**Product:** a small tethered inspection ROV, a swimming camera vehicle that one person launches by hand.

**Who needs it and why**
- Water companies and plant operators inspect flooded conduits, tanks and intakes. Today they drain them or send a diver.

**Goals**
- Drive ahead and astern, turn on the spot, dive and rise.
- Live colour picture, with depth and heading sent to the surface.
- The view must swing at least 35° up and 35° down from level, measured in the water.
- At least 1,000 lm of light ahead.
- Carry an extra instrument weighing 0.25 kg in water.

**Limits**
- Pass an upright rectangular opening 350 mm wide and 250 mm high.
- No more than 9 kg in air, without the tether.
- Working depth 50 m. Fresh water with grit, sometimes brackish, 0 to 30 °C.
- Hold position in a 0.5 m/s current with the whole tether out.
- Rise by itself, roughly level, if power fails.
- Survive recovery by the tether: 300 N, from straight astern up to 60° above level.
- The vehicle's own cables must not be able to reach a propeller.

**Must work with**
- Our surface case: 72 V DC, up to 7 A, with the stop button.
- Our tether: 100 m long, 7.5 mm across, two 1.5 mm² cores and two twisted pairs, bend radius not under 30 mm.

**Service**
- Propellers and lamps are changed at the waterside with hand tools, without opening the electronics.

**Business**
- 20 a year.
- A middle-priced professional tool. Cost counts, but after reliability.
- Processes and suppliers are open.

**Design reasoning**

**What the water and the tether ask**

At 50 m the pressure is 0.5 MPa. The current is the other steady load. On the layout's frontal box, 0.304 by 0.204 m with a drag coefficient of 1, a 0.5 m/s flow pushes with 0.5 · 1000 · 0.062 · 0.25 = 8 N. Skin friction on 100 m of tether lying along the flow adds roughly 3 N. The hardest pull on the frame is the 300 N of recovery.

**Fitting four thrusters through the opening**

Two pods give surge and, opposed, yaw. For heave I first consider one vertical thruster ahead of the electronics. With 15 N at 155 mm from the middle it pitches the vehicle with 2.3 N m. The righting moment is only about 7.6 kg · 9.81 · 0.035 m = 2.6 N m, so the vehicle would stand at about 60°. I therefore use two verticals, 155 mm fore and aft of the middle. Set between the hull and the pods they would not fit: a 106 mm saddle, two 88 mm ducts and two 80 mm pod ducts make 442 mm. In line on the centre plane, with the pods at 112 mm each side, the width is 304 mm.

One long dry tube for camera and electronics would have to run under the vertical thrusters. Those stand 181 mm high from keel to duct mouth, and a 100 mm tube makes 281 mm, over the limit. So the electronics hull sits between the verticals and the camera has its own can ahead of the fore one. A 5 mm keel plate carries three saddles and both vertical thrusters, and two 25 mm tubes serve as skids. The front saddle's arms carry the pods.

**Keeping 0.5 MPa out**

The dry housings are turned from 6061-T6 aluminium and anodised. At 20 a year, bar and tube on a lathe need no tooling, and round shapes suit pressure. The threaded cans share one joint: a plug with a 2 mm O-ring squeezed 20% (15% on the camera's large one), then a 1 mm pitch thread, entering a socket with a 20° lead-in. The hull tube is 98 mm outside with a 2 mm wall. Its hoop stress is 0.5 · 49 / 2 = 12 MPa, and I estimate buckling at over ten times the working pressure. The 6 mm front cap sees 1.24 · 0.5 · 42.5² / 6² = 31 MPa, and at most three times that at its port holes, against a yield of 240 MPa. By the same sum the 7 mm acrylic pane sees 7 MPa, against a strength of about 70 MPa.

**One drive, four times**

All four thrusters use the same 24 V brushless motor, rated 0.13 N m at 3,300 rpm, driving directly. That is 45 W at the shaft. With about 48 mm of pitch I expect 15 N from each propeller. Through a 75 mm duct the ideal power for that is 15^1.5 / √(4 · 1000 · 0.00442) = 14 W, so the figure asks for about 30% efficiency. It is still an estimate. The pod spider leaves only about 60% of the duct's bore open, which costs some thrust.

A magnetic coupling would avoid a rotating seal, but grit and rust collect between its magnets. I choose two lip seals rated at 10 bar with grease between them, on a 6 mm ground 316 shaft. Two 626 bearings carry it. Water pressure pushes the shaft inward with 0.5 · 28.3 = 14 N, which a thrust sleeve passes to the collar's web. Propeller pull outward, about 21 N at the 0.18 N m peak, is held by a 25 N wave washer. An Oldham coupling rated at 0.5 N m takes up 0.2 mm of offset.

The propellers are printed in nylon powder, since two sizes and two hands at this volume do not repay a mould. Tip clearance is 1.5 mm.

**Power and heat**

The four motors draw 9.6 A at 24 V, and everything together about 10.7 A, or 257 W. A half-brick converter of 350 W takes 36 to 75 V. The 72 V supply is needed: at 24 V, 10.7 A through the tether's 2.3 Ω would lose 25 V, all there is. At the converter's full output the tether still delivers about 56 V. Converter and drivers lose some 34 W, which an aluminium tray, 5 mm thick over the converter, leads to the rear cap. I estimate 1 K/W, so about 64 °C in 30 °C water.

Each motor has its own driver and 4 A fuse. Lamps, servo and camera have separate regulators, so a flooded lamp does not take the picture.

**Looking up and down**

A fixed camera would need the whole vehicle to pitch, so the camera tilts on a servo. It weighs 8 g with its middle about 4.5 mm off the axis: 0.4 mN m against a rated 60. A flat acrylic pane is simpler to make and polish than a dome, but refraction narrows the swing. The axis lies 10.5 mm behind the pane, and the middle of the picture clears the port up to nearly 60° of tilt. In the water that is nearly asin(sin 60° / 1.33) = 41°.

Two reflector lamps sit in the pod noses and two smaller spot lamps above the pods.

**Hanging from the tether**

If the pull went into the tether's socket, 28 mm off the centre plane, 300 N would yaw the vehicle with 8.3 N m. The pods can answer with only 15 · 0.224 = 3.4 N m. So the tether loops round a spool on the centre plane, encircling the aft motor can. The loop lies at 31 mm radius. With 230° of wrap and a friction of 0.3, the two ties keep about 90 N; each is rated at 540 N.

The spool's arm, 10 by 14 mm, is screwed to the rear cap. For a pull 60° above level, the moment at its root is 22.7 N m, so the stress is 22,700 / 327 = 69 MPa. I estimate about 160 MPa at the sharpest corner. The two M4 screws sit low in the foot, 23 mm below its top edge, and share 28.8 N m / 23 mm = 1,250 N.

**Floating level**

A hollow moulded float would have to resist the full pressure and needs tooling. I mill the float from closed-cell foam and paint it. Hollows round the fore duct take lift off the bow. Two coated brass weights in the skids' front ends bring the vehicle level, and with the foam on top it rights itself. Replacing them by short aluminium packers frees about 330 g in water for the payload.

**Cables, assembly and service**

Thruster and spot cables are potted at the hull and plug in at the other end. The flank cables are tied to eyes under the float's tail, and the camera cable along an extended hull rod. The slots that lighten the pod ducts are 4 mm wide, so that no outside cable, 5 mm at the thinnest, gets through. An open 17 mm window over the blades would leave a way of 250 mm to a blade and back, and the long span on each flank is about 270 mm.

Each drive is built on its motor, then closed by its cone. The verticals are screwed into their cans and plugged in through the foot; pods are closed by three tie rods. The tray is built on the rear cap and slid into the hull, which is then clamped between its saddles. Hull, camera, thrusters, skids and pods go on the frame, the tether is laid in, and the float goes on with one screw; last, the flank cables are tied to its eyes.

Propellers come out through the duct mouths and pod lamps after four bezel screws; for a spot lamp the two tail ties are cut, the float is lifted off and the lamp's own tie is cut. To reach the electronics, the float, aft thruster and rear saddle come off, and the tray draws out 140 mm astern.

**Check against the brief**

- Opening: met, 304 by 204 mm over the ducts and the float screw.
- Mass: met on estimate. The parts add up to about 7.6 kg with cables. To be weighed.
- Depth 50 m: met by calculation, to be pressure-tested. The foam needs its supplier's immersion data.
- Motions: met; there is no sideways thrust.
- Current: about 11 N needed against 30 N estimated, with the tether along the flow; to be tested. A long tether lying across the current would overpower the pods: at about 1.1 N a metre they hold some 20 m. The buyer must say how much can lie across; more needs stronger thrusters.
- View: met, about 40° each way by calculation. Further tilt shows more and more of the flange.
- Light: met, 1,460 lm by the lamps' ratings.
- Picture, depth and heading: provided; to be tested.
- Payload: missed. The lift is there with the weights exchanged, but nothing holds the instrument. It needs a bracket near the weights' place, within the 330 - 250 = 80 g left in water, to be worked out once the buyer gives the instrument's size, and a socket on the hull if the buyer wants the instrument powered or read through the vehicle.
- Rising level: about 1.3% spare lift, or 0.7% if the foam is 10% heavy; to be tested and trimmed in water. The tether isn't in this sum. With a solid jacket I expect it to sink by some 25 g a metre, so the 100 g spare would lift only 4 m. Unless the buyer's tether is neutral, it needs floats.
- Tether pull: met by calculation over the stated range; the ties' grip on the tether is to be tested. A pull straight up would bring the worst corner near 206 MPa.
- Surface supply: met at rated load, (257 + 34) / 61 V = 4.8 A of the 7 A. The converter's full output takes (72 - 56) / 2.3 = 7 A, so the motors' total has to be capped below that. The buyer must confirm that the case stays under the converter's 75 V.
- Tether bend: missed. The loop has 31 mm at the tether's middle but 27.5 mm on its inside, where makers usually measure, and a pull from above bends it over the upper lip's 8 mm flare. Drum and flare need 30 mm. The slack end turns back towards its sleeve at about 24 mm and needs a longer bight. That has to be laid out so that it can't reach the aft propeller either.
- Heat at 30 °C: to be tested.
- Grit and brackish water: not shown. The seals need a wear test in grit, and the keel's zinc anode guards only parts with bare metal contact, which has to be worked out.
- Cables clear of propellers: missed at the tail. The span round it is 121 mm against 111 mm for the way to a blade and back, and only its stiffness keeps it out. It needs a further tie near its middle, to the aft duct, since the foam is cut away there. The place has to be worked out so that neither half can reach a blade. The flanks are clear by calculation. With the slots too narrow, the shortest way to a pod's blade leads in through the spider: 75 mm from the spot lamp's plug to the spider, 18 mm on to the blade, 24 mm back out round the duct's rim and 174 mm to the tie make 291 mm, against a span of about 270 mm. The flank cables must not be tied with more slack than that.
- Waterside service: met. Reaching the electronics is slow.
- Cost: not costed.

The model still lacks the payload's bracket and socket, the longer tether bight, the rounder spool and the further tie at the tail.

Two more points are open. The unhardened shafts wear with their seals and are replaced with them; if they wear too fast in grit, they need a hard coating. The motor drivers' pin assignments must be checked against the data sheet before boards are ordered.

design.py (build123d, millimetres) builds the pieces and their assembly, and ends with product, the parts list, where each made piece names the folder of its shop programs. Its other words: bodies: what moves as one, the first standing still; joins: how the copies of a body hold; joints: a tree, each at 0 in the pose drawn; cables: drawn only; order: each copy with the way it comes from, and how far; show: about six seconds of the product at work; yearly: how many are made in a year; spec: the ratings, loads, sizes and flows of such a product; drives: what moves each axis; tools: tool points with their payload; balances: it walks, flies, swims or balances. Part 1 of 3:

FILE: design.py
"""Tethered inspection ROV: a foam float on a frame of saddles and skids, an electronics hull, a tilting camera, two vertical thrusters and two lamp-nosed pods.

x points forward, y to port, z up. Round pieces are built about their own z axis.
"""

import functools
import math
from bisect import bisect
from dataclasses import dataclass
from itertools import accumulate

from build123d import *


# ---------------------------------------------------------------- layout
DUCT_X = 155  # vertical thrusters, fore and aft of the middle
DUCT_TOP = 195
POD_X, POD_Y, POD_Z = -34, 112, 82  # tip of a pod's cone
HULL_Z = 70  # axis of hull and camera
FRONT_SADDLE_X = 73  # carries the pod bands and the float post
REAR_SADDLE_X, CAMERA_SADDLE_X = -80, 189
SKID_Y, SKID_D, SKID_WALL = 37, 25, 1.5
SKID_FROM, SKID_TO = -97, 295
KEEL_Z, KEEL_T, KEEL_W = 9, 5, 40
KEEL_TOP = KEEL_Z + KEEL_T

# ---------------------------------------------------------------- fits and seals
CLEAR = {2: 2.4, 2.5: 2.9, 3: 3.4, 4: 4.5}  # ISO 273 clearance holes
PITCH = {2: 0.4, 2.5: 0.45, 3: 0.5, 4: 0.7, 6: 1}  # ISO 261 coarse threads
SLIP, PILOT_SLIP = 0.1, 0.05  # a spigot under its bore; the two that line the motor up with the shaft
CORD, CORD_ROOM, GROOVE_W = 2, 1.6, 2.65  # O-rings, squeezed 20%
FLANGE_ROOM = 1.7  # 15% on the camera's large, greased ring, so that a hand turns its flange
GROOVE_AT = 2  # from a shoulder to its O-ring groove
PLUG_LAND, PLUG_L, SOCKET_L = 7, 14, 17  # the screwed and sealed joint of all cans
PORT_D, TETHER_PORT_D, SENSOR_PORT_D = 10, 14, 13.157  # M10 x 1, M14 x 1 and G1/4
SENSOR_PITCH = 1.337

# ---------------------------------------------------------------- float
FLOAT_ROWS = [  # x, half width, bottom, top, fullness of the upper half, height of the widest line
    (-199, 27, 145, 191, 3.5, 162),
    (-192, 45, 143, 194, 4.5, 159),
    (-178, 56, 140, 195, 4.8, 155),
    (-155, 62, 134, 196, 4.4, 149),
    (-110, 73, 124, 197, 3.9, 139),
    (-50, 85, 119, 198, 3.6, 133),
    (20, 94, 121, 199, 3.8, 135),
    (90, 101, 123, 200, 4, 138),
    (150, 103, 119, 200, 3.9, 136),
    (190, 102, 110, 198, 3.2, 130),
    (218, 91, 109, 192, 3, 128),
    (238, 69, 111, 181, 2.8, 128),
    (249, 42, 115, 166, 2.6, 129),
    (253, 16, 120, 148, 2.4, 130),
]
FLOAT_BELLY = 3.6  # fullness of the lower half
FLOAT_BORE, BORE_BLEND = 89.4, 2  # the top rolls into the fore bore
TAIL_NOTCH = 40  # where the aft duct breaks out
ROOF_Z, ROOM_R = 148, 20  # where the float rests on the saddles
FLOAT_ROOMS = [  # hollows in the underside: height of the ceiling, and (x, half width) along the plan
    (126, [(-230, 44), (-140, 50), (-60, 64), (190, 64), (226, 50)]),  # over the hull
    (ROOF_Z, [(-230, 42), (-140, 48), (-106, 21), (-68, 21)]),  # round the aft duct and the rear saddle's pad: the foam beside the pad buoys up the tail's cables
    (ROOF_Z, [(62, 68), (190, 68), (224, 48)]),  # over the front saddle
    (179, [(96, 67), (188, 67), (222, 46)])]  # round the fore duct: takes lift off the bow, so that the vehicle lies level
ARCH_R, ARCH_L = 54, 80  # over the camera
SCALLOP_R, SCALLOP_FROM, SCALLOP_TO = 26, 55, 165  # over the spot lamps
POST_D, POST_THREAD, POST_STUD, POST_TAPPED = 10, 6, 9, 16
LINER_D, LINER_BORE, POST_HOLE = 15.8, 10.2, 16  # a sleeve bonded into the float takes the screw's pull and the post's side load off the foam
POST_FLATS, POST_FLATS_AT, POST_FLATS_W = 8, 10, 8
KNOB_D, KNOB_H, KNOB_Z, KNOB_SLOT, KNOB_SLOT_DEPTH = 19, 5, 199, 1.5, 1.5
KNOB_SEAT = 20
POST_H = KNOB_Z - ROOF_Z - 0.5
EYE_X, EYE_Y, EYE_HOLE = -187, 42, 2.6  # screw eyes for the flank cables' ties, bonded in under the tail's corners
EYE_WIRE, EYE_BORE, EYE_SHANK, EYE_TIP = 2.5, 6, 16, 4
EYE_Z = ROOF_Z - EYE_WIRE - EYE_BORE / 2

# ---------------------------------------------------------------- thruster; stations run from the cone's tip into the can
NECK_D, SPIDER_AT, SPIDER_T = 22, 2, 8
NECK_L = SPIDER_AT + SPIDER_T
CONE_L, CONE_D, CONE_BORE = 30, 48, 40
COLLAR_D, COLLAR_L, COLLAR_FLATS, CAN_BORE = 52, 18, 48, 44
CAN_AT = CONE_L + COLLAR_L
SHAFT_D, SHAFT_FLAT = 6, 2.5
SEAL_D, SEAL_W = 16, 5  # two in a row, with grease between their lips
SEAL_DEPTH = 2 * SEAL_W
BEARING_D, BEARING_W, BEARING_AT, SPACER_L = 19, 6, 15, 6  # 626
BEARING_STATIONS = (BEARING_AT, BEARING_AT + BEARING_W + SPACER_L)
BEARING_END = BEARING_STATIONS[1] + BEARING_W
WAVE_D, WAVE_BORE, WAVE_T, WAVE_H = 18.6, 15.3, 0.25, 1  # 1.9 high when free; its 25 N hold the outer rings against the collar's web
CLIP_GROOVE, CLIP_SLOT, CLIP_T, SHIM_T = 5.7, 0.8, 0.7, 0.5  # DIN 471, on a support washer at each end of the bearings
CLIP_ROOM_D, CLIP_ROOM_AT = 15, BEARING_AT - 2.5
COUPLING_AT, COUPLING_D, COUPLING_L = BEARING_END + 2, 12, 17  # Oldham
COUPLING_HUB, COUPLING_BORE, COUPLING_PLAY, TENON_W, TENON_H = 6, 5, 0.25, 3, 2  # each shaft bottoms in its hub; the disc floats between them
SHAFT_END = COUPLING_AT + COUPLING_BORE
SHAFT_FLAT_AT = COUPLING_AT + 0.5
SET_SCREW_AT = 3  # from a hub's outer face
MOTOR_D, MOTOR_L, MOTOR_BOSS, MOTOR_PITCH = 36, 45, 13, 25
MOTOR_SHAFT, MOTOR_SHAFT_L, MOTOR_FLAT = 4, 10, 1.5
MOTOR_AT = COUPLING_AT + COUPLING_L - COUPLING_BORE + MOTOR_SHAFT_L
WEB_AT = MOTOR_AT - 3
MOTOR_PLUG, MOTOR_ROOM = (10, 4.4, 9), 40.5
HUB_D, HUB_FROM, HUB_TO = 14, -24, -3
SHAFT_TIP = HUB_FROM - 7
PIN_AT, PIN_D, PIN_L = -5, 2, 10
BLADE_AT, BLADE_RISE, BLADE_ROOT, BLADE_FLARE, BLADE_CORNER = -13.5, 10, 3, 1.2, 4
TIP_GAP = 1.5
SPIDER_HUB, SPIDER_RIM, SPOKE_W, SPOKE_FILLET = 32, 3.5, 5, 4
DUCT_END = NECK_L + 2
DUCT_SCREW_AT = SPIDER_AT + SPIDER_T / 2
DUCT_SCREW_ANGLES = (0, 120, 240)
VERTICAL_TIP_Z = 150
VERTICAL_DUCT = (88, 82, VERTICAL_TIP_Z - DUCT_TOP)  # outside, bore, station of the mouth
POD_DUCT = (80, 75, -47)
WINDOWS_AT, WINDOW_W, WINDOW_L, WINDOW_ANGLE = (-17.5, -4.5), 4, 60, 45  # slots over the blades, too narrow for any outside cable
CAN_D, CAN_L = 48, VERTICAL_TIP_Z - KEEL_TOP - CAN_AT
CAN_WAIST, CAN_HEAD_L, CAN_WELL = 46, 18, 28
CAN_PORT_AT, CAN_FLAT, CAN_FOOT_PITCH = 66, 21, 27
CAN_TAPER = 4  # the motor's room ends in a taper, which keeps the wall whole under the socket's seat
LID_D, LID_T, LID_THREAD = 30, 8, 4  # the motor is plugged in from below once the drive is screwed home; the keel shuts the lid in

# ---------------------------------------------------------------- pod
POD_CAP_L, POD_NECK_L, POD_SPIGOT, POD_BORE = 20, 8, 8, 52
BARREL_AT = CAN_AT + POD_CAP_L
BARREL_L, BARREL_REAR, BARREL_FRONT = 107, 56, 59
NOSE_AT = BARREL_AT + BARREL_L
NOSE_L, NOSE_D = 30, 58
NOSE_PORT_AT, NOSE_FLAT = 8.5, 27.5
ROD_D, ROD_R, ROD_ANGLES, EAR_T, EAR_R, EAR_FILLET = 3, 33, (0, 125, 235), 4, 4, 3.5
ROD_L, ROD_THREAD = BARREL_L + 2 * EAR_T + 6, 8
LAMP_D, LAMP_RIM, LAMP_L = 35, 2, 32  # MR11 with GU4 pins
LAMP_BORE, LAMP_SEAT = 35.5, NOSE_L + CORD_ROOM - LAMP_RIM - 2.5  # an O-ring under its rim grips the lamp
LAMP_NECK = LAMP_BORE - 2 * CORD_ROOM
PICK_D, PICK_R, PICK_DEPTH = 5, 16.5, 3.5  # two notches that let a pick under the lamp's rim
LENS_LAND, LENS_FLANGE, LENS_FLANGE_T = 40, 45, 4
LAND_H = CORD_ROOM - 0.15  # the O-ring holds the lens against its bezel, and only the water's pressure seats it on the land
LENS_D, LENS_RISE = 41, 14
LENS_AT = NOSE_AT + NOSE_L + CORD_ROOM
BEZEL_D, BEZEL_L = 60, 12
BEZEL_SCREW_R, BEZEL_SINK, BEZEL_SINK_D = 26, 3, 4.8
BAND_W, BAND_D, BAND_BORE = 16, 60, BARREL_REAR + 0.04
BAND_LUG, BAND_LUG_T, BAND_SCREWS = 53, 14, (40, 48)  # from the pod's axis
BAND_GROOVE, BAND_GROOVE_TO = 2, 36  # the lug straddles the saddle's arm, which sets the pod straight
PINCH_W, PINCH_DROP, PINCH_AT, BAND_SLIT = 24, 38, 33.5, 1.5  # the slit boss under the band
SPOT_X, SPOT_D, SPOT_HEAD_AT, SPOT_HEAD_D, SPOT_HEAD_L = 82, 30, 65, 42, 24
SPOT_RISE = (BARREL_FRONT + SPOT_D) / 2
SPOT_Z = POD_Z + SPOT_RISE
SPOT_WINDOW_D, SPOT_WINDOW_T, SPOT_APERTURE, SPOT_LIP = 28.6, 4, 24, 2.5
SPOT_L = SPOT_HEAD_AT + SPOT_HEAD_L - SPOT_LIP - SPOT_WINDOW_T
LED_D, LED_L = 20, 24
SEAT_AT = SPOT_X + SPOT_HEAD_AT - 0.5 - POD_X - NOSE_AT  # the spot lamp's seat in the pod's nose
TIE_X, TIE_W, TIE_T = 158, 7.6, 1.6
TIE_GROOVE_D, TIE_GROOVE_W = 39, 8  # in the spot lamp's head

# ---------------------------------------------------------------- frame and hull
SADDLE_T, SADDLE_D, SADDLE_BORE, SADDLE_FILLET = 10, 106, 82, 4
FOOT_W, PAD_W, ARM_REACH, ARM_DEPTH, KEEL_SCREW_Y = 90, 20, POD_Y - BAND_GROOVE_TO, 14, 13
HULL_RODS = [(y, z) for y in (-48, 48) for z in (-28, 28)]
HULL_ROD_L, ROD_LUG_R, DOWEL_R = 180, 6, 45.5
LONG_ROD_L, ROD_TIES = 220, (-55, -3, 48)  # the lower starboard rod runs on astern to carry the camera's connector, and the cable is tied along it
HULL_D, TUBE_D, HULL_BORE = 100, 98, 94  # the caps' flanges, and the tube
CAP_PILOT, CAP_FLANGE, CAP_SPIGOT, CAP_POCKET = 3, 5, 13, 85
REAR_CAP_T, FRONT_CAP_T = 10, 6
PRY_AT, PRY_W = 47.5, 2  # two slots between a cap's flange and the tube, for a screwdriver
CAP_GROOVES = [CAP_PILOT + CAP_FLANGE + z for z in (2, 7)]
REAR_CAP_X = REAR_SADDLE_X + SADDLE_T / 2 - CAP_PILOT
FRONT_CAP_X = FRONT_SADDLE_X - SADDLE_T / 2 + CAP_PILOT
HULL_L = FRONT_CAP_X - REAR_CAP_X - 2 * (CAP_PILOT + CAP_FLANGE)
PORT_R = 30
REAR_PORTS = {"tether": 157.5, "starboard spot": 112.5, "port spot": 67.5, "vent": 22.5, "aft": -22.5, "depth": -67.5, "camera": 202.5}  # from port, upward
FRONT_PORTS = {"starboard": 22.5, "port": 157.5, "fore": 247.5}  # from starboard, upward
SKID_NOSE_L, SKID_NOSE_SPIGOT = 17, 8  # an O-ring grips it in the tube, so that it pulls out for the trim weight
SKID_LEAD = 0.6  # the tube's mouths are countersunk wider than that ring
PACKER_L, WEIGHT_L, SLUG_TAIL, SKID_ACCESS = 20, 67, 8, 8
SLUG_THREAD, SLUG_SLOT = 5.5, 2  # an M4 rod draws a packer or weight to its screw, and a screwdriver turns it there
SKID_VENT, SKID_VENTS = 4, (-60, 130, 250)  # one pair to each chamber between the packers
SADDLE_STATIONS = (REAR_SADDLE_X, FRONT_SADDLE_X, CAMERA_SADDLE_X)
KEEL_FROM, KEEL_TO, KEEL_SLOTS = -DUCT_X - 20, CAMERA_SADDLE_X + 8, [(-3, 124), (106, 42)]  # middle and length
KEEL_SLOT_W = 20
ANODE_X, ANODE_D, ANODE_T, ANODE_SEAT = -108, 25, 6, 3.5  # under the keel
SLEEVE_D, SLEEVE_L, TETHER_D = 13, 56, 7.5
THIMBLE_Z, THIMBLE_WRAP = 73, 115  # the tether's loop lies level round the aft motor can, so far to each side of the centre plane
THIMBLE_BORE, THIMBLE_ROOT, THIMBLE_GROOVE = 48, 55, 8
UPPER_LIP, UPPER_LIP_T, FLARE_R, FLARE_ANGLE = 76, 5, 8, 60  # the tether bears on its flared underside when it is hauled from above
LOWER_LIP, LOWER_LIP_T, LIP_R = 68, 6, 2
THIMBLE_ARM, THIMBLE_FOOT, FOOT_FILLET = (10, 14), (8, 34), 3
THIMBLE_SCREWS = [(y, -14) for y in (-12.5, 12.5)]  # across, and below the loop: low in the foot, against an upward pull
KEEPER_R, KEEPER_ANGLE, KEEPER_D, KEEPER_L, KEEPER_EAR = 42, 60, 7, 12, 10  # two posts shut a slack loop in the groove
THIMBLE_REACH = REAR_CAP_X + DUCT_X

# ---------------------------------------------------------------- electronics
SHEET_T, BEND_R = 2, 2
TRAY_X, TRAY_Z, TRAY_L, TRAY_W = REAR_CAP_X + REAR_CAP_T, HULL_Z + 3, 118, 74  # z of its top
TRAY_T, TRAY_THIN, TRAY_STEP, TRAY_NECK = 5, 3, 76, 12  # thick from the cap to the converter's far end: about 1 K/W to the water, for 34 W at full thrust
TRAY_FOOT = (8, 38, 21)
TRAY_SCREWS = [(y, -14) for y in (-5, 5)]  # across, and below the tray's top
BOARD_L, BOARD_W, BOARD_T, BOARD_AT = 100, 72, 1.6, 67
STANDOFF_D, STANDOFF_L, GAP_PAD = 6, 3, 15
BOARD_HOLES = [(x, y) for x in (-45, 45) for y in (-32, 32)]
BOARD_Z = TRAY_Z + STANDOFF_L
DRIVERS = {"fore": (31, 0), "aft": (-31, 20), "starboard": (31, -17.5), "port": (31, 17.5)}  # on the board, each over a gap pad
CONVERTER, CONVERTER_AT, CONVERTER_PINS = (58, 61, 13), 45, (24.15, 17.8)  # half brick
CONVERTER_HOLES = [(x, y) for x in (-24.15, 24.15) for y in (-25.4, 25.4)]
CAPACITOR_D, CAPACITOR_L, CAPACITOR_AT = 12.5, 25, -8  # under the converter, across its input
COMPASS, COMPASS_Y, COMPASS_PITCH = (16, 34, 6), -13, 26  # in the camera can, far from the supply and the drivers

# ---------------------------------------------------------------- camera
CAMERA_X = CAMERA_SADDLE_X + SADDLE_T / 2  # back of the can
CAMERA_BOSS, CAMERA_BOSS_H, CAMERA_FLOOR = 56, 5, 10
CAMERA_D, CAMERA_BORE, CAMERA_SHOULDER, FLANGE_BORE = 92, 88, 44, 96
CAMERA_SCREW_R, CAMERA_SCREW_ANGLES, CAMERA_PORT = 20, (90, 210, 330), (-35, 13)
FLANGE_X = CAMERA_X + CAMERA_SHOULDER
FLANGE_SKIRT, FLANGE_D, RIM_AT, RIM_W = 102, 110, 16, 6
FLUTES, FLUTE_D, FLUTE_DEPTH = 30, 10, 1  # a grip round the rim
PORT_BEZEL_AT, PORT_BEZEL_D, PORT_BEZEL_L, PORT_THREAD = 41, 64, 9, 60
PANE_D, PANE_T, PANE_SEAT, APERTURE, PANE_LIP = 52, 7, 46, 48, 2
PANE_AT = PORT_BEZEL_AT + PORT_BEZEL_L - PANE_LIP - PANE_T
PANE_GROOVE = PANE_AT + 2.5
TILT_X = FLANGE_X + PANE_AT - 10.5  # the axis runs through the lens, close behind the pane
TILT_REACH = TILT_X - CAMERA_X - CAMERA_FLOOR
BRACKET_ROOT, BRACKET_TIP, BRACKET_OVER, BRACKET_FOOT = 36, 14, 9.5, -3
SERVO_CASE, SERVO_AXIS, SERVO_EARS, SERVO_EAR_T, SERVO_PITCH = (23.5, 8), 4.5, 32.5, 1, 28.5
SERVO_UP, SERVO_DOWN, SPLINE_D, SPLINE_L = 3, 13.8, 4, 3
SPLINE_Y = 13  # tip of the servo's spline
SERVO_Y = SPLINE_Y + SPLINE_L + SERVO_UP  # underside of its ears
SERVO_MIDDLE = SERVO_AXIS - SERVO_CASE[0] / 2
SERVO_HOLES = [SERVO_MIDDLE + side * SERVO_PITCH / 2 for side in (-1, 1)]
CAMERA_W, CAMERA_BODY, CAMERA_L, CAMERA_AT = 19, 12, 20, -14.5  # the last is its back, from the tilt axis


# ================================================================ turned outlines
def polar(radius, angle):
    return radius * math.cos(math.radians(angle)), radius * math.sin(math.radians(angle))


def thread(male, d, pitch, start, end):
    """A thread between two points, or between two heights on the z axis."""
    start, end = ([0, 0, p] if isinstance(p, (int, float)) else list(p) for p in (start, end))
    return {"male": male, "d": d, "pitch": pitch, "from": start, "to": end}


@dataclass
class Turned:
    """A round piece: outside and inside as (diameter, z) with z rising, a third number being the radius of an arc to that point; grooves and inner recesses as (root diameter, z, width)."""

    outside: list
    inside: list = ()
    grooves: list = ()
    recesses: list = ()
    threads: list = ()

    def section(self):
        low, high = self.outside[0][1], self.outside[-1][1]
        points = [*self.outside, *reversed(self.inside or [(0, low), (0, high)]), self.outside[0]]
        with BuildSketch(Plane.XZ) as half:
            with BuildLine():
                for (d0, z0, *_), (d1, z1, *radius) in zip(points, points[1:]):
                    if radius:
                        RadiusArc((d0 / 2, z0), (d1 / 2, z1), -radius[0])
                    elif (d0, z0) != (d1, z1):
                        Line((d0 / 2, z0), (d1 / 2, z1))
            make_face()
            for cuts, side in ((self.grooves, Align.MIN), (self.recesses, Align.MAX)):
                for d, z, width in cuts:
                    with Locations((d / 2, z)):
                        Rectangle(2, width, align=(side, Align.MIN), mode=Mode.SUBTRACT)
        return half.sketch


def lower_end(d, z, size=0.5):
    """The chamfered end with which an outside starts; with a negative size, the mouth of a bore."""
    return [(d - 2 * size, z), (d, z + abs(size))]


def upper_end(d, z, size=0.5):
    return [(d, z - abs(size)), (d - 2 * size, z)]


def o_ring_groove(bore, z, room=CORD_ROOM):
    return bore - 2 * room, z, GROOVE_W


def plug(bore, z, slip=SLIP, room=CORD_ROOM):
    """Male half of a can's joint from its shoulder at z: outline, grooves and thread."""
    outline = [(bore - slip, z), *upper_end(bore - slip, z + PLUG_LAND, 0.4), (bore - 2, z + PLUG_LAND), *upper_end(bore - 2, z + PLUG_L, 0.7)]
    return outline, [o_ring_groove(bore, z + GROOVE_AT, room), (bore - 3.5, z + PLUG_LAND, 1.5)], [thread(True, bore - 2, 1, z + PLUG_LAND + 1.5, z + PLUG_L)]


def socket(bore):
    """Female half of a can's joint from its mouth at z = 0, with a 20 degree lead-in: outline, relief and thread."""
    step, relief = PLUG_LAND + 0.5, SOCKET_L - 2
    outline = [(bore + 0.8, 0), (bore, 1.1), (bore, step), (bore - 2, step), (bore - 2, SOCKET_L)]
    return outline, [(bore - 1.4, relief, 2)], [thread(False, bore - 2, 1, step, relief)]


cone_plug, collar_plug, camera_plug = plug(CONE_BORE, CONE_L, PILOT_SLIP), plug(CAN_BORE, COLLAR_L), plug(FLANGE_BORE, CAMERA_SHOULDER, room=FLANGE_ROOM)
collar_socket, can_socket, flange_socket = socket(CONE_BORE), socket(CAN_BORE), socket(FLANGE_BORE)

CONE = Turned(
    outside=[*lower_end(NECK_D, 0, 0.7), (NECK_D, NECK_L), (26, NECK_L), (CONE_D, CONE_L - 1.5), (CONE_D, CONE_L), *cone_plug[0]],
    inside=[(SEAL_D + 0.6, 0), (SEAL_D, 0.8), (SEAL_D, SEAL_DEPTH), (7, SEAL_DEPTH), (7, CLIP_ROOM_AT), (CLIP_ROOM_D, CLIP_ROOM_AT), (CLIP_ROOM_D, BEARING_AT - WAVE_H),
            (BEARING_D, BEARING_AT - WAVE_H), (BEARING_D, BEARING_END + 4), (BEARING_D + 1, BEARING_END + 5), (30, BEARING_END + 5), (30, CONE_L + PLUG_L)],
    grooves=[(NECK_D - 1.5, NECK_L - 1.5, 1.5), *cone_plug[1]],
    threads=[thread(True, NECK_D, 1, 0, NECK_L - 1.5), *cone_plug[2]])
COLLAR = Turned(
    outside=[*lower_end(COLLAR_D, 0, 2), *upper_end(COLLAR_D, COLLAR_L), *collar_plug[0]],
    inside=[*collar_socket[0], (34, SOCKET_L), (34, WEB_AT - CONE_L), (MOTOR_BOSS + PILOT_SLIP, WEB_AT - CONE_L), (MOTOR_BOSS + PILOT_SLIP, MOTOR_AT - CONE_L),
            (MOTOR_D + 0.6, MOTOR_AT - CONE_L), *upper_end(MOTOR_D + 0.6, COLLAR_L + PLUG_L, -0.4)],
    grooves=collar_plug[1], recesses=collar_socket[1], threads=[*collar_socket[2], *collar_plug[2]])
SHAFT = Turned(
    outside=[*lower_end(4, SHAFT_TIP), (4, HUB_FROM + 2.5), (4.8, HUB_FROM + 2.5), (SHAFT_D, HUB_FROM + 4), *upper_end(SHAFT_D, SHAFT_END, 0.3)],
    grooves=[(3, HUB_FROM + 1.2, 1.3), (CLIP_GROOVE, BEARING_AT - SHIM_T - CLIP_SLOT, CLIP_SLOT), (CLIP_GROOVE, BEARING_END + SHIM_T, CLIP_SLOT)],
    threads=[thread(True, 4, PITCH[4], SHAFT_TIP, HUB_FROM + 1.2)])
INNER_SPACER = Turned(outside=[*lower_end(9, 0, 0.2), *upper_end(9, SPACER_L, 0.2)], inside=[(SHAFT_D + SLIP, 0), (SHAFT_D + SLIP, SPACER_L)])
OUTER_SPACER, THRUST_SLEEVE = (
    Turned(outside=[*lower_end(BEARING_D - SLIP, 0, 0.3), *upper_end(BEARING_D - SLIP, length, 0.3)], inside=[(16, 0), (16, length)]) for length in (SPACER_L, WEB_AT - BEARING_END))
MOTOR_CAN = Turned(
    outside=[*lower_end(CAN_D, 0, 0.4), *upper_end(CAN_D, CAN_HEAD_L + 1, (CAN_D - CAN_WAIST) / 2), *upper_end(CAN_WAIST, CAN_L)],
    inside=[*can_socket[0], (MOTOR_ROOM, SOCKET_L), *upper_end(MOTOR_ROOM, CAN_PORT_AT - 8, CAN_TAPER), (CAN_WELL, CAN_PORT_AT - 8), (CAN_WELL, CAN_L - LID_T),
            (LID_D, CAN_L - LID_T), (LID_D, CAN_L - 1.1), (LID_D + 0.8, CAN_L)],
    recesses=can_socket[1], threads=can_socket[2])
CAN_LID = Turned(
    outside=[*lower_end(LID_D - SLIP, 0, 0.3), *upper_end(LID_D - SLIP, LID_T, 0.3)],
    inside=[(0, 0), (0, LID_T - LID_THREAD), (4, LID_T - LID_THREAD), (4, LID_T)],  # a screw in this hole pulls it out
    grooves=[o_ring_groove(LID_D, GROOVE_AT)], threads=[thread(False, 4, PITCH[4], LID_T, LID_T - LID_THREAD)])


def duct_outline(outside, bore, mouth):
    """A duct with a chamfered lip, and a seat for its spider."""
    return Turned(
        outside=[*lower_end(outside, mouth), *upper_end(outside, DUCT_END)],
        inside=[*lower_end(bore, mouth, -0.5), (bore, SPIDER_AT), (bore + 1, SPIDER_AT), *upper_end(bore + 1, DUCT_END, -0.5)])


EAR_D = 2 * (ROD_R + EAR_R)  # the flange from which the tie rods' ears are milled
POD_CAP = Turned(
    outside=[*lower_end(COLLAR_D, 0), (COLLAR_D, POD_NECK_L), *lower_end(BARREL_REAR, POD_NECK_L, 1), (BARREL_REAR, POD_CAP_L), (POD_BORE - SLIP, POD_CAP_L), *upper_end(POD_BORE - SLIP, POD_CAP_L + POD_SPIGOT)],
    inside=[*can_socket[0], (MOTOR_ROOM + 1, SOCKET_L), (MOTOR_ROOM + 1, POD_CAP_L + POD_SPIGOT)],
    grooves=[o_ring_groove(POD_BORE, POD_CAP_L + GROOVE_AT)], recesses=can_socket[1], threads=can_socket[2])
BAND_END = FRONT_SADDLE_X + BAND_W / 2 - POD_X - BARREL_AT  # the shoulder that the band lies against
BARREL = Turned(
    outside=[*lower_end(BARREL_REAR, 0, 0.3), (BARREL_REAR, BAND_END), *lower_end(BARREL_FRONT, BAND_END, 0.3), *upper_end(BARREL_FRONT, BARREL_L)],
    inside=[(POD_BORE + 0.8, 0), (POD_BORE, 1.1), (POD_BORE, BARREL_L - 1.1), (POD_BORE + 0.8, BARREL_L)])
POD_NOSE = Turned(
    outside=[*lower_end(POD_BORE - SLIP, -POD_SPIGOT), (POD_BORE - SLIP, 0), (NOSE_D, 0), *upper_end(NOSE_D, NOSE_L, 0.3), (LENS_LAND, NOSE_L), (LENS_LAND, NOSE_L + LAND_H)],
    inside=[(42, -POD_SPIGOT), (42, NOSE_L - 5), (LAMP_NECK + 0.4, NOSE_L - 5), (LAMP_NECK + 0.4, LAMP_SEAT), (LAMP_BORE, LAMP_SEAT), *upper_end(LAMP_BORE, NOSE_L + LAND_H, -0.4)],
    grooves=[o_ring_groove(POD_BORE, -GROOVE_AT - GROOVE_W)])
LAMP_BEZEL = Turned(
    outside=[*lower_end(BEZEL_D, 0), *upper_end(BEZEL_D, BEZEL_L, 0.8)],
    inside=[*lower_end(LENS_FLANGE + 0.4, 0, -0.3), (LENS_FLANGE + 0.4, CORD_ROOM + LENS_FLANGE_T), (LENS_D + 0.6, CORD_ROOM + LENS_FLANGE_T), *upper_end(LENS_D + 0.6, BEZEL_L, -0.5)])
LENS_R = (LENS_D**2 / 4 + LENS_RISE**2) / (2 * LENS_RISE)
LAMP_LENS = Turned(
    outside=[*lower_end(LENS_FLANGE, 0, 0.3), (LENS_FLANGE, LENS_FLANGE_T), (LENS_D, LENS_FLANGE_T), (LENS_D, BEZEL_L - CORD_ROOM), (0, BEZEL_L - CORD_ROOM + LENS_RISE, LENS_R)])
SPOT_BODY = Turned(
    outside=[*lower_end(SPOT_D, 0), *upper_end(SPOT_D, SPOT_L - 4, 0.7), (SPOT_WINDOW_D, SPOT_L - CORD_ROOM), (SPOT_APERTURE, SPOT_L - CORD_ROOM), (SPOT_APERTURE, SPOT_L)],
    inside=[(PORT_D, 0), (PORT_D, 7), (18, 7), (18, SPOT_L - LED_L), (LED_D + SLIP, SPOT_L - LED_L), *upper_end(LED_D + SLIP, SPOT_L, -0.3)],
    grooves=[(SPOT_D - 1.5, SPOT_HEAD_AT + 1, 2)],
    threads=[thread(True, SPOT_D, 1, SPOT_HEAD_AT + 3, SPOT_L - 4), thread(False, PORT_D, 1, 0, 7)])
SPOT_HEAD = Turned(
    outside=[*lower_end(SPOT_HEAD_D, 0), *upper_end(SPOT_HEAD_D, SPOT_HEAD_L, 1)],
    inside=[*lower_end(SPOT_D + 0.3, 0, -0.5), (SPOT_D + 0.3, 5), (SPOT_D, 5), (SPOT_D, 15.5), (SPOT_WINDOW_D + 0.3, 15.5), (SPOT_WINDOW_D + 0.3, SPOT_HEAD_L - SPOT_LIP),
            (SPOT_APERTURE, SPOT_HEAD_L - SPOT_LIP), *upper_end(SPOT_APERTURE, SPOT_HEAD_L, -1)],
    grooves=[(TIE_GROOVE_D, TIE_X + (TIE_W - TIE_GROOVE_W) / 2 - SPOT_X - SPOT_HEAD_AT, TIE_GROOVE_W)],
    recesses=[(SPOT_D + 0.3, 13.5, 2)], threads=[thread(False, SPOT_D, 1, 5, 13.5)])
SPOT_WINDOW = Turned(outside=[*lower_end(SPOT_WINDOW_D, 0, 0.3), *upper_end(SPOT_WINDOW_D, SPOT_WINDOW_T, 0.3)])
HULL_TUBE = Turned(
    outside=[*lower_end(TUBE_D, 0, 0.3), *upper_end(TUBE_D, HULL_L, 0.3)],
    inside=[(HULL_BORE + 0.8, 0), (HULL_BORE, 1.1), (HULL_BORE, HULL_L - 1.1), (HULL_BORE + 0.8, HULL_L)])


def cap_outline(floor):
    """A hull cap from its outer face: pilot for the saddle, flange, and spigot with two O-rings."""
    shoulder = CAP_PILOT + CAP_FLANGE
    end = shoulder + CAP_SPIGOT
    return Turned(
        outside=[*lower_end(SADDLE_BORE - SLIP, 0), (SADDLE_BORE - SLIP, CAP_PILOT), *lower_end(HULL_D, CAP_PILOT, 0.3), *upper_end(HULL_D, shoulder, 0.3),
                 (HULL_BORE - SLIP, shoulder), *upper_end(HULL_BORE - SLIP, end)],
        inside=[(0, 0), (0, floor), (CAP_POCKET, floor), *upper_end(CAP_POCKET, end, -0.5)],
        grooves=[o_ring_groove(HULL_BORE, z) for z in CAP_GROOVES])


CAMERA_CAN = Turned(
    outside=[*lower_end(CAMERA_BOSS, 0), (CAMERA_BOSS, CAMERA_BOSS_H), *lower_end(CAMERA_D, CAMERA_BOSS_H), (CAMERA_D, CAMERA_SHOULDER - 3),
             (FLANGE_BORE + 3, CAMERA_SHOULDER - 3), (FLANGE_BORE + 3, CAMERA_SHOULDER), *camera_plug[0]],
    inside=[(0, 0), (0, CAMERA_FLOOR), (CAMERA_BORE, CAMERA_FLOOR), *upper_end(CAMERA_BORE, CAMERA_SHOULDER + PLUG_L, -0.5)],
    grooves=camera_plug[1], threads=camera_plug[2])
PORT_NECK = PORT_BEZEL_AT + PORT_BEZEL_L - PANE_LIP - 0.2
NOSE_FLANGE = Turned(
    outside=[*lower_end(FLANGE_SKIRT, 0), (FLANGE_SKIRT, RIM_AT), *lower_end(FLANGE_D, RIM_AT), *upper_end(FLANGE_D, RIM_AT + RIM_W), (FLANGE_SKIRT, RIM_AT + RIM_W),
             (PORT_BEZEL_D + 6, PORT_BEZEL_AT), (PORT_THREAD, PORT_BEZEL_AT), *upper_end(PORT_THREAD, PORT_NECK - 1.5, 0.7), (PORT_THREAD - 1.4, PORT_NECK)],
    inside=[*flange_socket[0], (CAMERA_BORE + 2, SOCKET_L), (CAMERA_BORE + 2, RIM_AT + RIM_W + 3), (66, PANE_AT - 3), (PANE_SEAT, PANE_AT - 3), (PANE_SEAT, PANE_AT),
            (PANE_D + SLIP, PANE_AT), *upper_end(PANE_D + SLIP, PORT_NECK, -0.5)],
    grooves=[(PORT_THREAD - 1.5, PORT_BEZEL_AT, 1.5)],
    recesses=[*flange_socket[1], (PANE_D + 2 * CORD_ROOM, PANE_GROOVE, GROOVE_W)],
    threads=[*flange_socket[2], thread(True, PORT_THREAD, 1, PORT_BEZEL_AT + 1.5, PORT_NECK - 1.5)])
PORT_BEZEL = Turned(
    outside=[*lower_end(PORT_BEZEL_D, 0), (PORT_BEZEL_D, PORT_BEZEL_L - 1.5), (PORT_BEZEL_D - 3, PORT_BEZEL_L, 1.5)],
    inside=[(PORT_THREAD, 0), (PORT_THREAD, PORT_BEZEL_L - PANE_LIP), (APERTURE, PORT_BEZEL_L - PANE_LIP), *upper_end(APERTURE, PORT_BEZEL_L, -1)],
    recesses=[(PORT_THREAD + 0.3, PORT_BEZEL_L - PANE_LIP - 1.5, 1.5)], threads=[thread(False, PORT_THREAD, 1, 0, PORT_BEZEL_L - PANE_LIP - 1.5)])
PANE = Turned(outside=[(PANE_D - 0.8, 0), (PANE_D, 1.1), *upper_end(PANE_D, PANE_T, 0.3)])
SKID_BORE = SKID_D - 2 * SKID_WALL
SKID_NOSE = Turned(
    outside=[*lower_end(SKID_BORE - 0.2, -SKID_NOSE_SPIGOT), (SKID_BORE - 0.2, 0), *lower_end(SKID_D, 0, 0.4), (SKID_D, SKID_NOSE_L - SKID_D / 2), (0, SKID_NOSE_L, SKID_D / 2)],
    inside=[(16, -SKID_NOSE_SPIGOT), (16, 9), (0, 9), (0, SKID_NOSE_L)],
    grooves=[o_ring_groove(SKID_BORE, -GROOVE_AT - GROOVE_W)])
SLUG_D = SKID_BORE - 0.5  # leaves room for a weight's coat in a drawn tube at its smallest
SKID_PACKER, TRIM_WEIGHT = (Turned(outside=[*lower_end(SLUG_D, -SLUG_TAIL), *upper_end(SLUG_D, length - SLUG_TAIL)]) for length in (PACKER_L, WEIGHT_L))
FLOAT_POST = Turned(
    outside=[*lower_end(POST_THREAD, -POST_STUD, 0.7), (POST_THREAD, 0), *lower_end(POST_D, 0, 0.3), *upper_end(POST_D, POST_H, 1)],
    inside=[(0, -POST_STUD), (0, POST_H - POST_TAPPED), (POST_THREAD, POST_H - POST_TAPPED), (POST_THREAD, POST_H)],
    grooves=[(POST_THREAD - 1.5, -2, 2)], threads=[thread(True, POST_THREAD, 1, -POST_STUD, -2), thread(False, POST_THREAD, 1, POST_H, POST_H - POST_TAPPED)])
FLOAT_LINER = Turned(outside=[*lower_end(LINER_D, 0, 0.3), *upper_end(LINER_D, KNOB_Z - ROOF_Z, 0.3)], inside=[(LINER_BORE, 0), (LINER_BORE, KNOB_Z - ROOF_Z)])
FLOAT_SCREW = Turned(
    outside=[*lower_end(POST_THREAD, -14, 0.7), (POST_THREAD, 0), *lower_end(KNOB_D, 0, 0.3), *upper_end(KNOB_D, KNOB_H, 0.8)],
    grooves=[(POST_THREAD - 1.5, -2, 2)], threads=[thread(True, POST_THREAD, 1, -14, -2)])
TETHER_SLEEVE = Turned(
    outside=[*lower_end(SLEEVE_D, 0), *upper_end(SLEEVE_D, SLEEVE_L)], inside=[*lower_end(TETHER_D, 0, -0.5), *upper_end(TETHER_D, SLEEVE_L, -0.5)])


# ================================================================ shared features
def facing(point, normal):
    """The place of a hole's mouth or a screw's head: z points out of the work."""
    return Location(Plane(origin=point, z_dir=normal))


def around(radius, angle, z):
    return facing((*polar(radius, angle), z), (*polar(1, angle), 0))


def inside_corners(sketch):
    """The re-entrant corners of a sketch's outline, which the cutter leaves round."""
    face, corners = sketch.faces()[0], []
    edges = face.outer_wire().edges()
    for vertex in face.outer_wire().vertices():
        at = Vector(vertex)
        ways = [e % 0 for e in edges if (e @ 0 - at).length < 1e-4] + [-(e % 1) for e in edges if (e @ 1 - at).length < 1e-4]
        between = sum(ways, Vector())
        if between.length > 0.1 and not face.is_inside(at + between.normalized() * 0.1):
            corners.append(vertex)
    return corners


def flats_waste(length):
    """What six spanner flats take off a collar or a cap's neck."""
    with BuildPart() as waste:
        with PolarLocations(COLLAR_FLATS / 2, 6):
            Box(4, COLLAR_D / 2, length, align=(Align.MIN, Align.CENTER, Align.MIN))
    return waste.part


def revolved(outline):
    with BuildPart() as piece:
        revolve(outline.section(), Axis.Z)
    return piece.part


# ================================================================ float
def float_section(x, half, bottom, top, fullness, widest):
    """Two half superellipses that meet at the widest line."""
    edges = []
    for high, power in ((top - widest, fullness), (bottom - widest, FLOAT_BELLY)):
        turns = [k * math.pi / 400 for k in range(401)]
        rise = [abs(math.sin(t)) ** (2 / power) if 0 < k < 400 else 0 for k, t in enumerate(turns)]
        fine = [Vector(x, half * math.copysign(abs(math.cos(t)) ** (2 / power), math.cos(t)), widest + high * r) for t, r in zip(turns, rise)]
        run = [0, *accumulate((b - a).length for a, b in zip(fine, fine[1:]))]
        spots = [(bisect(run, s := run[-1] * k / 16) - 1, s) for k in range(1, 16)]
        points = [fine[0], *(fine[i] + (fine[i + 1] - fine[i]) * ((s - run[i]) / (run[i + 1] - run[i])) for i, s in spots), fine[-1]]
        ways = [Vector(0, 0, way * high).normalized() * (run[-1] / 16) for way in (1, -1)]
        edges.append(Edge.make_spline(points, ways, parameters=list(range(17)), scale=False))
    return Face(Wire(edges))


def even_rows(rows, count=36):
    """Rows at even steps, on curves that pass through the given ones and never overshoot them."""
    steps = [math.hypot(b[0] - a[0], max(abs(v - u) for u, v in zip(a[1:4], b[1:4]))) for a, b in zip(rows, rows[1:])]
    rates = [[(v - u) / h for u, v in zip(a, b)] for a, b, h in zip(rows, rows[1:], steps)]
    slopes = [rates[0], *([2 * p * q / (p + q) if p * q > 0 else 0 for p, q in zip(a, b)] for a, b in zip(rates, rates[1:])), rates[-1]]
    for i in range(count):
        s, k = i * sum(steps) / (count - 1), 0
        while k < len(steps) - 1 and s > steps[k]:
            s, k = s - steps[k], k + 1
        t, h = s / steps[k], steps[k]
        yield [(1 + 2 * t) * (1 - t) ** 2 * a + t * (1 - t) ** 2 * h * p + t * t * (3 - 2 * t) * b + t * t * (t - 1) * h * q for a, b, p, q in zip(rows[k], rows[k + 1], slopes[k], slopes[k + 1])]


@functools.cache
def float_skin():
    with BuildPart() as skin:
        loft([float_section(*row) for row in even_rows(FLOAT_ROWS)])
    return skin.part


def room_plan(side):
    with BuildSketch() as plan:
        Polygon(*[(x, -y) for x, y in side], *reversed(side), align=None)
        fillet(plan.vertices(), ROOM_R)
    return plan.sketch


def scallop():
    """Room over a spot lamp: a round-ended vault, open below."""
    length, drop = SCALLOP_TO - SCALLOP_FROM, 30
    with BuildPart() as vault:
        with BuildSketch(Plane.XY.offset(-drop)):
            SlotCenterToCenter(length, 2 * SCALLOP_R)
        extrude(amount=drop)
        Cylinder(SCALLOP_R, length, rotation=(0, 90, 0))
        with Locations((-length / 2, 0), (length / 2, 0)):
            Sphere(SCALLOP_R)
    return vault.part


@functools.cache
def make_float():
    skin, vault = float_skin(), scallop()
    with BuildPart() as block:
        add(skin)
        for ceiling, side in FLOAT_ROOMS:
            extrude(room_plan(side), ceiling, mode=Mode.SUBTRACT)
        with Locations((FLANGE_X, 0, HULL_Z)):
            Cylinder(ARCH_R, ARCH_L, rotation=(0, 90, 0), mode=Mode.SUBTRACT)
        with Locations(*[((SCALLOP_FROM + SCALLOP_TO) / 2, y, SPOT_Z) for y in (-POD_Y, POD_Y)]):
            add(vault, mode=Mode.SUBTRACT)
        with BuildSketch():
            with Locations((-DUCT_X, 0), (DUCT_X, 0)):
                Circle(FLOAT_BORE / 2)
            with Locations((-DUCT_X - FLOAT_BORE / 2, 0)):
                Rectangle(20, TAIL_NOTCH)
            with Locations((FRONT_SADDLE_X, 0)):
                Circle(POST_HOLE / 2)
        extrude(amount=KNOB_Z + KNOB_H, mode=Mode.SUBTRACT)
        with Locations((FRONT_SADDLE_X, 0, KNOB_Z + KNOB_H)):
            Hole(KNOB_SEAT / 2, KNOB_H)
        with Locations(*[facing((EYE_X, y, ROOF_Z), (0, 0, -1)) for y in (-EYE_Y, EYE_Y)]):
            Cylinder(EYE_HOLE / 2, 2 * EYE_SHANK, mode=Mode.SUBTRACT)
        on_bore = lambda p: abs(math.hypot(p.X - DUCT_X, p.Y) - FLOAT_BORE / 2) < 0.01 and p.Z > FLOAT_ROOMS[-1][0] + 1
        fillet([edge for edge in block.edges() if all(on_bore(edge @ t) for t in (0, 0.3, 1))], BORE_BLEND)
    return block.part


def make_float_post():
    with BuildPart() as post:
        revolve(FLOAT_POST.section(), Axis.Z)
        with Locations(*[(0, side * (POST_FLATS / 2 + 2), POST_FLATS_AT) for side in (-1, 1)]):
            Box(2 * POST_D, 4, POST_FLATS_W, mode=Mode.SUBTRACT)  # spanner flats
    return post.part


def make_float_liner():
    return revolved(FLOAT_LINER)


def make_float_screw():
    with BuildPart() as screw:
        revolve(FLOAT_SCREW.section(), Axis.Z)
        with Locations((0, 0, KNOB_H)):
            Box(2 * KNOB_D, KNOB_SLOT, 2 * KNOB_SLOT_DEPTH, mode=Mode.SUBTRACT)
    return screw.part


# ================================================================ thruster
def make_cone():
    return revolved(CONE)


def make_collar():
    flats = flats_waste(COLLAR_L)
    with BuildPart() as collar:
        revolve(COLLAR.section(), Axis.Z)
        add(flats, mode=Mode.SUBTRACT)
        with Locations(*[(side * MOTOR_PITCH / 2, 0, 0) for side in (-1, 1)]):
            Hole(CLEAR[3] / 2, MOTOR_AT - CONE_L + 1)
    return collar.part


def make_propeller_shaft():
    with BuildPart() as shaft:
        revolve(SHAFT.section(), Axis.Z)
        with Locations((SHAFT_FLAT, 0, SHAFT_FLAT_AT)):
            Box(2, SHAFT_D, 10, align=(Align.MIN, Align.CENTER, Align.MIN), mode=Mode.SUBTRACT)
        with Locations(around(0, 0, PIN_AT)):
            Hole(PIN_D / 2, SHAFT_D)  # its edges are polished off, since the seals pass over it
    return shaft.part


def make_inner_spacer():
    return revolved(INNER_SPACER)


def make_outer_spacer():
    return revolved(OUTER_SPACER)


def make_thrust_sleeve():
    return revolved(THRUST_SLEEVE)


SPIDER_THREAD, CAN_FOOT_THREAD = 5.5, 7.5  # depth of the tapped holes


def spider_windows(bore):
    """The three openings between hub, spokes and rim."""
    with BuildSketch() as windows:
        Circle((bore + 1) / 2 - SPIDER_RIM)
        Circle(SPIDER_HUB / 2, mode=Mode.SUBTRACT)
        with PolarLocations(bore / 2, len(DUCT_SCREW_ANGLES)):
            Rectangle(bore, SPOKE_W, mode=Mode.SUBTRACT)
        fillet(windows.vertices(), SPOKE_FILLET)
    return windows.sketch


def spider_outline(bore):
    return Turned(
        outside=[*lower_end(bore + 1 - SLIP, SPIDER_AT, 0.2), *upper_end(bore + 1 - SLIP, NECK_L, 0.3)],
        inside=[(NECK_D, SPIDER_AT), (NECK_D, NECK_L)], threads=[thread(False, NECK_D, 1, SPIDER_AT, NECK_L)])

def spider(bore):
    rim = (bore + 1 - SLIP) / 2
    with BuildPart() as wheel:
        revolve(spider_outline(bore).section(), Axis.Z)
        extrude(spider_windows(bore), NECK_L, dir=(0, 0, 1), mode=Mode.SUBTRACT)
        with Locations(*[around(rim, a, DUCT_SCREW_AT) for a in DUCT_SCREW_ANGLES]):
            Hole(3 / 2, SPIDER_THREAD)
    return wheel.part


def make_vertical_spider():
    return spider(VERTICAL_DUCT[1])


def make_pod_spider():
    return spider(POD_DUCT[1])


def make_vertical_duct():
    with BuildPart() as duct:
        revolve(duct_outline(*VERTICAL_DUCT).section(), Axis.Z)
        with Locations(*[around(VERTICAL_DUCT[0] / 2, a, DUCT_SCREW_AT) for a in DUCT_SCREW_ANGLES]):
            Hole(CLEAR[3] / 2, 6)
    return duct.part


def make_pod_duct():
    with BuildPart() as duct:
        revolve(duct_outline(*POD_DUCT).section(), Axis.Z)
        with BuildSketch(Plane.YZ):
            with Locations(*[(0, at) for at in WINDOWS_AT]):
                SlotOverall(WINDOW_L, WINDOW_W)
        extrude(amount=POD_DUCT[0], both=True, mode=Mode.SUBTRACT)  # two slots above and two below
        with Locations(*[around(POD_DUCT[0] / 2, a + WINDOW_ANGLE, DUCT_SCREW_AT) for a in DUCT_SCREW_ANGLES]):
            Hole(CLEAR[3] / 2, 6)
    return duct.part


def propeller(duct_bore, hand):
    """Two fan blades, of about 48 pitch, on a hub that a cross pin drives; hand is 1 for right and -1 for left."""
    tip = duct_bore / 2 - TIP_GAP
    stations = [(3.5, 2.8), (9, 2.6), (16, 2.3), (24, 2), (32, 1.8), (tip + 1, 1.6)]  # radius, thickness
    width = lambda r: BLADE_ROOT + BLADE_FLARE * r
    with BuildPart() as blade:
        for r, t in stations:
            with BuildSketch(Plane.YZ.offset(r)):
                SlotOverall(math.hypot(width(r), BLADE_RISE), t, rotation=hand * math.degrees(math.atan2(BLADE_RISE, width(r))))
        loft()
        with BuildSketch() as plan:
            Polygon((0, -width(0) / 2 - 1), (tip, -width(tip) / 2 - 0.5), (tip, width(tip) / 2 + 0.5), (0, width(0) / 2 + 1), align=None)
            Circle(tip, mode=Mode.INTERSECT)
            fillet([v for v in plan.vertices() if v.X > tip / 2 and abs(v.Y) > 1], BLADE_CORNER)
        extrude(amount=BLADE_RISE, both=True, mode=Mode.INTERSECT)
    with BuildPart() as screw:
        with Locations((0, 0, (HUB_FROM + HUB_TO) / 2)):
            Cylinder(HUB_D / 2, HUB_TO - HUB_FROM)
        fillet(screw.edges().filter_by(GeomType.CIRCLE).sort_by(Axis.Z)[0], 2)
        with Locations((0, 0, BLADE_AT)), PolarLocations(0, 2):
            add(blade.part)
        with Locations((0, 0, HUB_TO)):
            Hole(SHAFT_D / 2 + 0.1, HUB_TO - HUB_FROM - 2)
            Hole(CLEAR[4] / 2, HUB_TO - HUB_FROM)
            Box(PIN_L + 0.8, PIN_D + 0.3, 2 * (HUB_TO - PIN_AT) + PIN_D, mode=Mode.SUBTRACT)  # shuts the drive pin in
    return screw.part


def make_fore_propeller():
    return propeller(VERTICAL_DUCT[1], -1)


def make_aft_propeller():
    return propeller(VERTICAL_DUCT[1], 1)


def make_starboard_propeller():
    return propeller(POD_DUCT[1], 1)


def make_port_propeller():
    return propeller(POD_DUCT[1], -1)


CAN_FEET = [(x, y) for x in (-CAN_FOOT_PITCH / 2, CAN_FOOT_PITCH / 2) for y in (-CAN_FOOT_PITCH / 2, CAN_FOOT_PITCH / 2)]
CAN_FLAT_W = 18


def make_motor_can():
    with BuildPart() as can:
        revolve(MOTOR_CAN.section(), Axis.Z)
        with Locations((CAN_FLAT + 2, 0, CAN_PORT_AT)):
            Box(4, CAN_D, CAN_FLAT_W, mode=Mode.SUBTRACT)  # seat of the bulkhead socket
        with Locations(around(CAN_FLAT, 0, CAN_PORT_AT)):
            Hole(PORT_D / 2, 10)
        with Locations(*[(x, y, CAN_L) for x, y in CAN_FEET]):
            Hole(4 / 2, CAN_FOOT_THREAD)
    return can.part


def make_can_lid():
    return revolved(CAN_LID)


# ================================================================ pod
def ears(d):
    """A cap's flange of diameter d with three ears for the tie rods."""
    with BuildSketch() as flange:
        Circle(d / 2)
        for angle in ROD_ANGLES:
            with Locations(polar(ROD_R - 5, angle)):
                SlotCenterToCenter(10, 2 * EAR_R, rotation=angle)
        fillet(inside_corners(flange.sketch_local), EAR_FILLET)
    return flange.sketch


def eared(outline, d, z):
    with BuildPart() as cap:
        with BuildSketch(Plane.XY.offset(z)):
            add(ears(d))
            Circle(d / 2 - 1, mode=Mode.SUBTRACT)
            with Locations(*[polar(ROD_R, a) for a in ROD_ANGLES]):
                Circle(CLEAR[ROD_D] / 2, mode=Mode.SUBTRACT)
        extrude(amount=EAR_T)
        revolve(outline.section(), Axis.Z)
    return cap.part


def make_pod_cap():
    blank, flats = eared(POD_CAP, BARREL_REAR, POD_CAP_L - EAR_T), flats_waste(POD_NECK_L)
    with BuildPart() as cap:
        add(blank)
        add(flats, mode=Mode.SUBTRACT)
    return cap.part


BEZEL_SCREWS = [polar(BEZEL_SCREW_R, a) for a in (45, 135, 225, 315)]
BEZEL_THREAD = 8.5


def make_pod_nose():
    blank = eared(POD_NOSE, NOSE_D, 0)
    with BuildPart() as nose:
        add(blank)
        with BuildSketch(Plane.XY.offset(SEAT_AT)):  # a seat for the spot lamp on both sides, so that one nose fits both pods
            with Locations((0, SPOT_RISE), (0, -SPOT_RISE)):
                Circle(SPOT_HEAD_D / 2)
        extrude(amount=NOSE_L, mode=Mode.SUBTRACT)
        with Locations((-NOSE_FLAT - 1, 0, NOSE_PORT_AT)):
            Box(2, 20, 2 * NOSE_PORT_AT, mode=Mode.SUBTRACT)  # seat of the bulkhead socket
        with Locations(around(NOSE_FLAT, 180, NOSE_PORT_AT)):
            Hole(PORT_D / 2, 9)
        with Locations(*[(x, y, NOSE_L) for x, y in BEZEL_SCREWS]):
            Hole(2.5 / 2, BEZEL_THREAD)
        with Locations((0, 0, NOSE_L + LAND_H)), PolarLocations(PICK_R, 2):
            Hole(PICK_D / 2, PICK_DEPTH)
    return nose.part


def make_pod_barrel():
    return revolved(BARREL)


def make_pod_rod():
    with BuildPart() as rod:
        Cylinder(ROD_D / 2, ROD_L, align=(Align.CENTER, Align.CENTER, Align.MIN))
        chamfer(rod.edges().filter_by(GeomType.CIRCLE), 0.3)
    return rod.part


def make_lamp_bezel():
    with BuildPart() as bezel:
        revolve(LAMP_BEZEL.section(), Axis.Z)
        with Locations(*[(x, y, BEZEL_L) for x, y in BEZEL_SCREWS]):
            CounterBoreHole(CLEAR[2.5] / 2, BEZEL_SINK_D / 2, BEZEL_SINK)
    return bezel.part


def make_lamp_lens():
    return revolved(LAMP_LENS)


def band_outline():
    with BuildSketch() as band:
        Circle(BAND_D / 2)
        Rectangle(BAND_LUG, BAND_LUG_T, align=(Align.MAX, Align.CENTER))
        Rectangle(PINCH_W, PINCH_DROP, align=(Align.CENTER, Align.MAX))
        fillet(inside_corners(band.sketch_local), EAR_FILLET)
    return band.sketch


def make_pod_band():
    """A clamp collar: its solid lug is screwed down on the saddle's arm, and a screw of its own draws the slit boss shut on the barrel."""
    with BuildPart() as band:
        extrude(band_outline(), BAND_W / 2, both=True)
        Hole(BAND_BORE / 2)
        with BuildSketch(Plane.XZ.offset(BAND_LUG_T / 2 - BAND_GROOVE)):
            with Locations((-BAND_LUG, 0)):
                SlotCenterToCenter(2 * (BAND_LUG - BAND_GROOVE_TO), SADDLE_T + SLIP)
        extrude(amount=BAND_LUG_T, mode=Mode.SUBTRACT)
        with Locations(*[facing((-r, 0, 0), (0, 1, 0)) for r in BAND_SCREWS]):
            Hole(CLEAR[4] / 2, BAND_LUG_T)
        with Locations(facing((PINCH_W / 2, -PINCH_AT, 0), (1, 0, 0))):
            CounterBoreHole(3 / 2, CLEAR[3] / 2, PINCH_W / 2, PINCH_W)
        Box(BAND_SLIT, PINCH_DROP, BAND_W, align=(Align.CENTER, Align.MAX, Align.CENTER), mode=Mode.SUBTRACT)
    return band.part


def make_spot_body():
    return revolved(SPOT_BODY)


def make_spot_head():
    return revolved(SPOT_HEAD)


def make_spot_window():
    return revolved(SPOT_WINDOW)


# ================================================================ hull
def make_hull_tube():
    return revolved(HULL_TUBE)


def port_size(name):
    return {"tether": TETHER_PORT_D, "depth": SENSOR_PORT_D}.get(name, PORT_D)


DOWEL_DEPTH, CAP_THREAD = 3.5, 7.2


def hull_cap(floor, ports):
    with BuildPart() as cap:
        revolve(cap_outline(floor).section(), Axis.Z)
        for name, angle in ports.items():
            with Locations(polar(PORT_R, angle)):
                Hole(port_size(name) / 2, floor + 1)
        with Locations(facing((0, DOWEL_R, CAP_PILOT), (0, 0, -1))):
            Cylinder(3 / 2, 2 * DOWEL_DEPTH, mode=Mode.SUBTRACT)
        with Locations((0, 0, CAP_PILOT + CAP_FLANGE)), PolarLocations(PRY_AT, 2):
            Box(HULL_D / 2 - PRY_AT, HULL_D / 2, PRY_W, align=(Align.MIN, Align.CENTER, Align.MAX), mode=Mode.SUBTRACT)
    return cap.part


TRAY_BOSSES = [(y, TRAY_Z - HULL_Z + z) for y, z in TRAY_SCREWS]
THIMBLE_BOSSES = [(y, THIMBLE_Z - HULL_Z + z) for y, z in THIMBLE_SCREWS]


def make_rear_cap():
    blank = hull_cap(REAR_CAP_T, REAR_PORTS)
    with BuildPart() as cap:
        add(blank)
        with Locations(*[(x, y, REAR_CAP_T) for x, y in TRAY_BOSSES], *THIMBLE_BOSSES):
            Hole(4 / 2, CAP_THREAD)
    return cap.part


def make_front_cap():
    return hull_cap(FRONT_CAP_T, FRONT_PORTS)


BOARD_SCREWS = [(BOARD_AT + x, y) for x, y in BOARD_HOLES]
CONVERTER_SCREWS = [(CONVERTER_AT + x, y) for x, y in CONVERTER_HOLES]
TRAY_CORNER, SINK_D, SINK = 3.5, 6, 2


def tray_plan():
    with BuildSketch() as plan:
        with Locations(((TRAY_NECK + TRAY_L) / 2, 0)):
            RectangleRounded(TRAY_L - TRAY_NECK, TRAY_W, TRAY_CORNER)
        Rectangle(2 * TRAY_NECK, TRAY_FOOT[1], align=(Align.MIN, Align.CENTER))
        fillet(inside_corners(plan.sketch_local), TRAY_CORNER)
    return plan.sketch
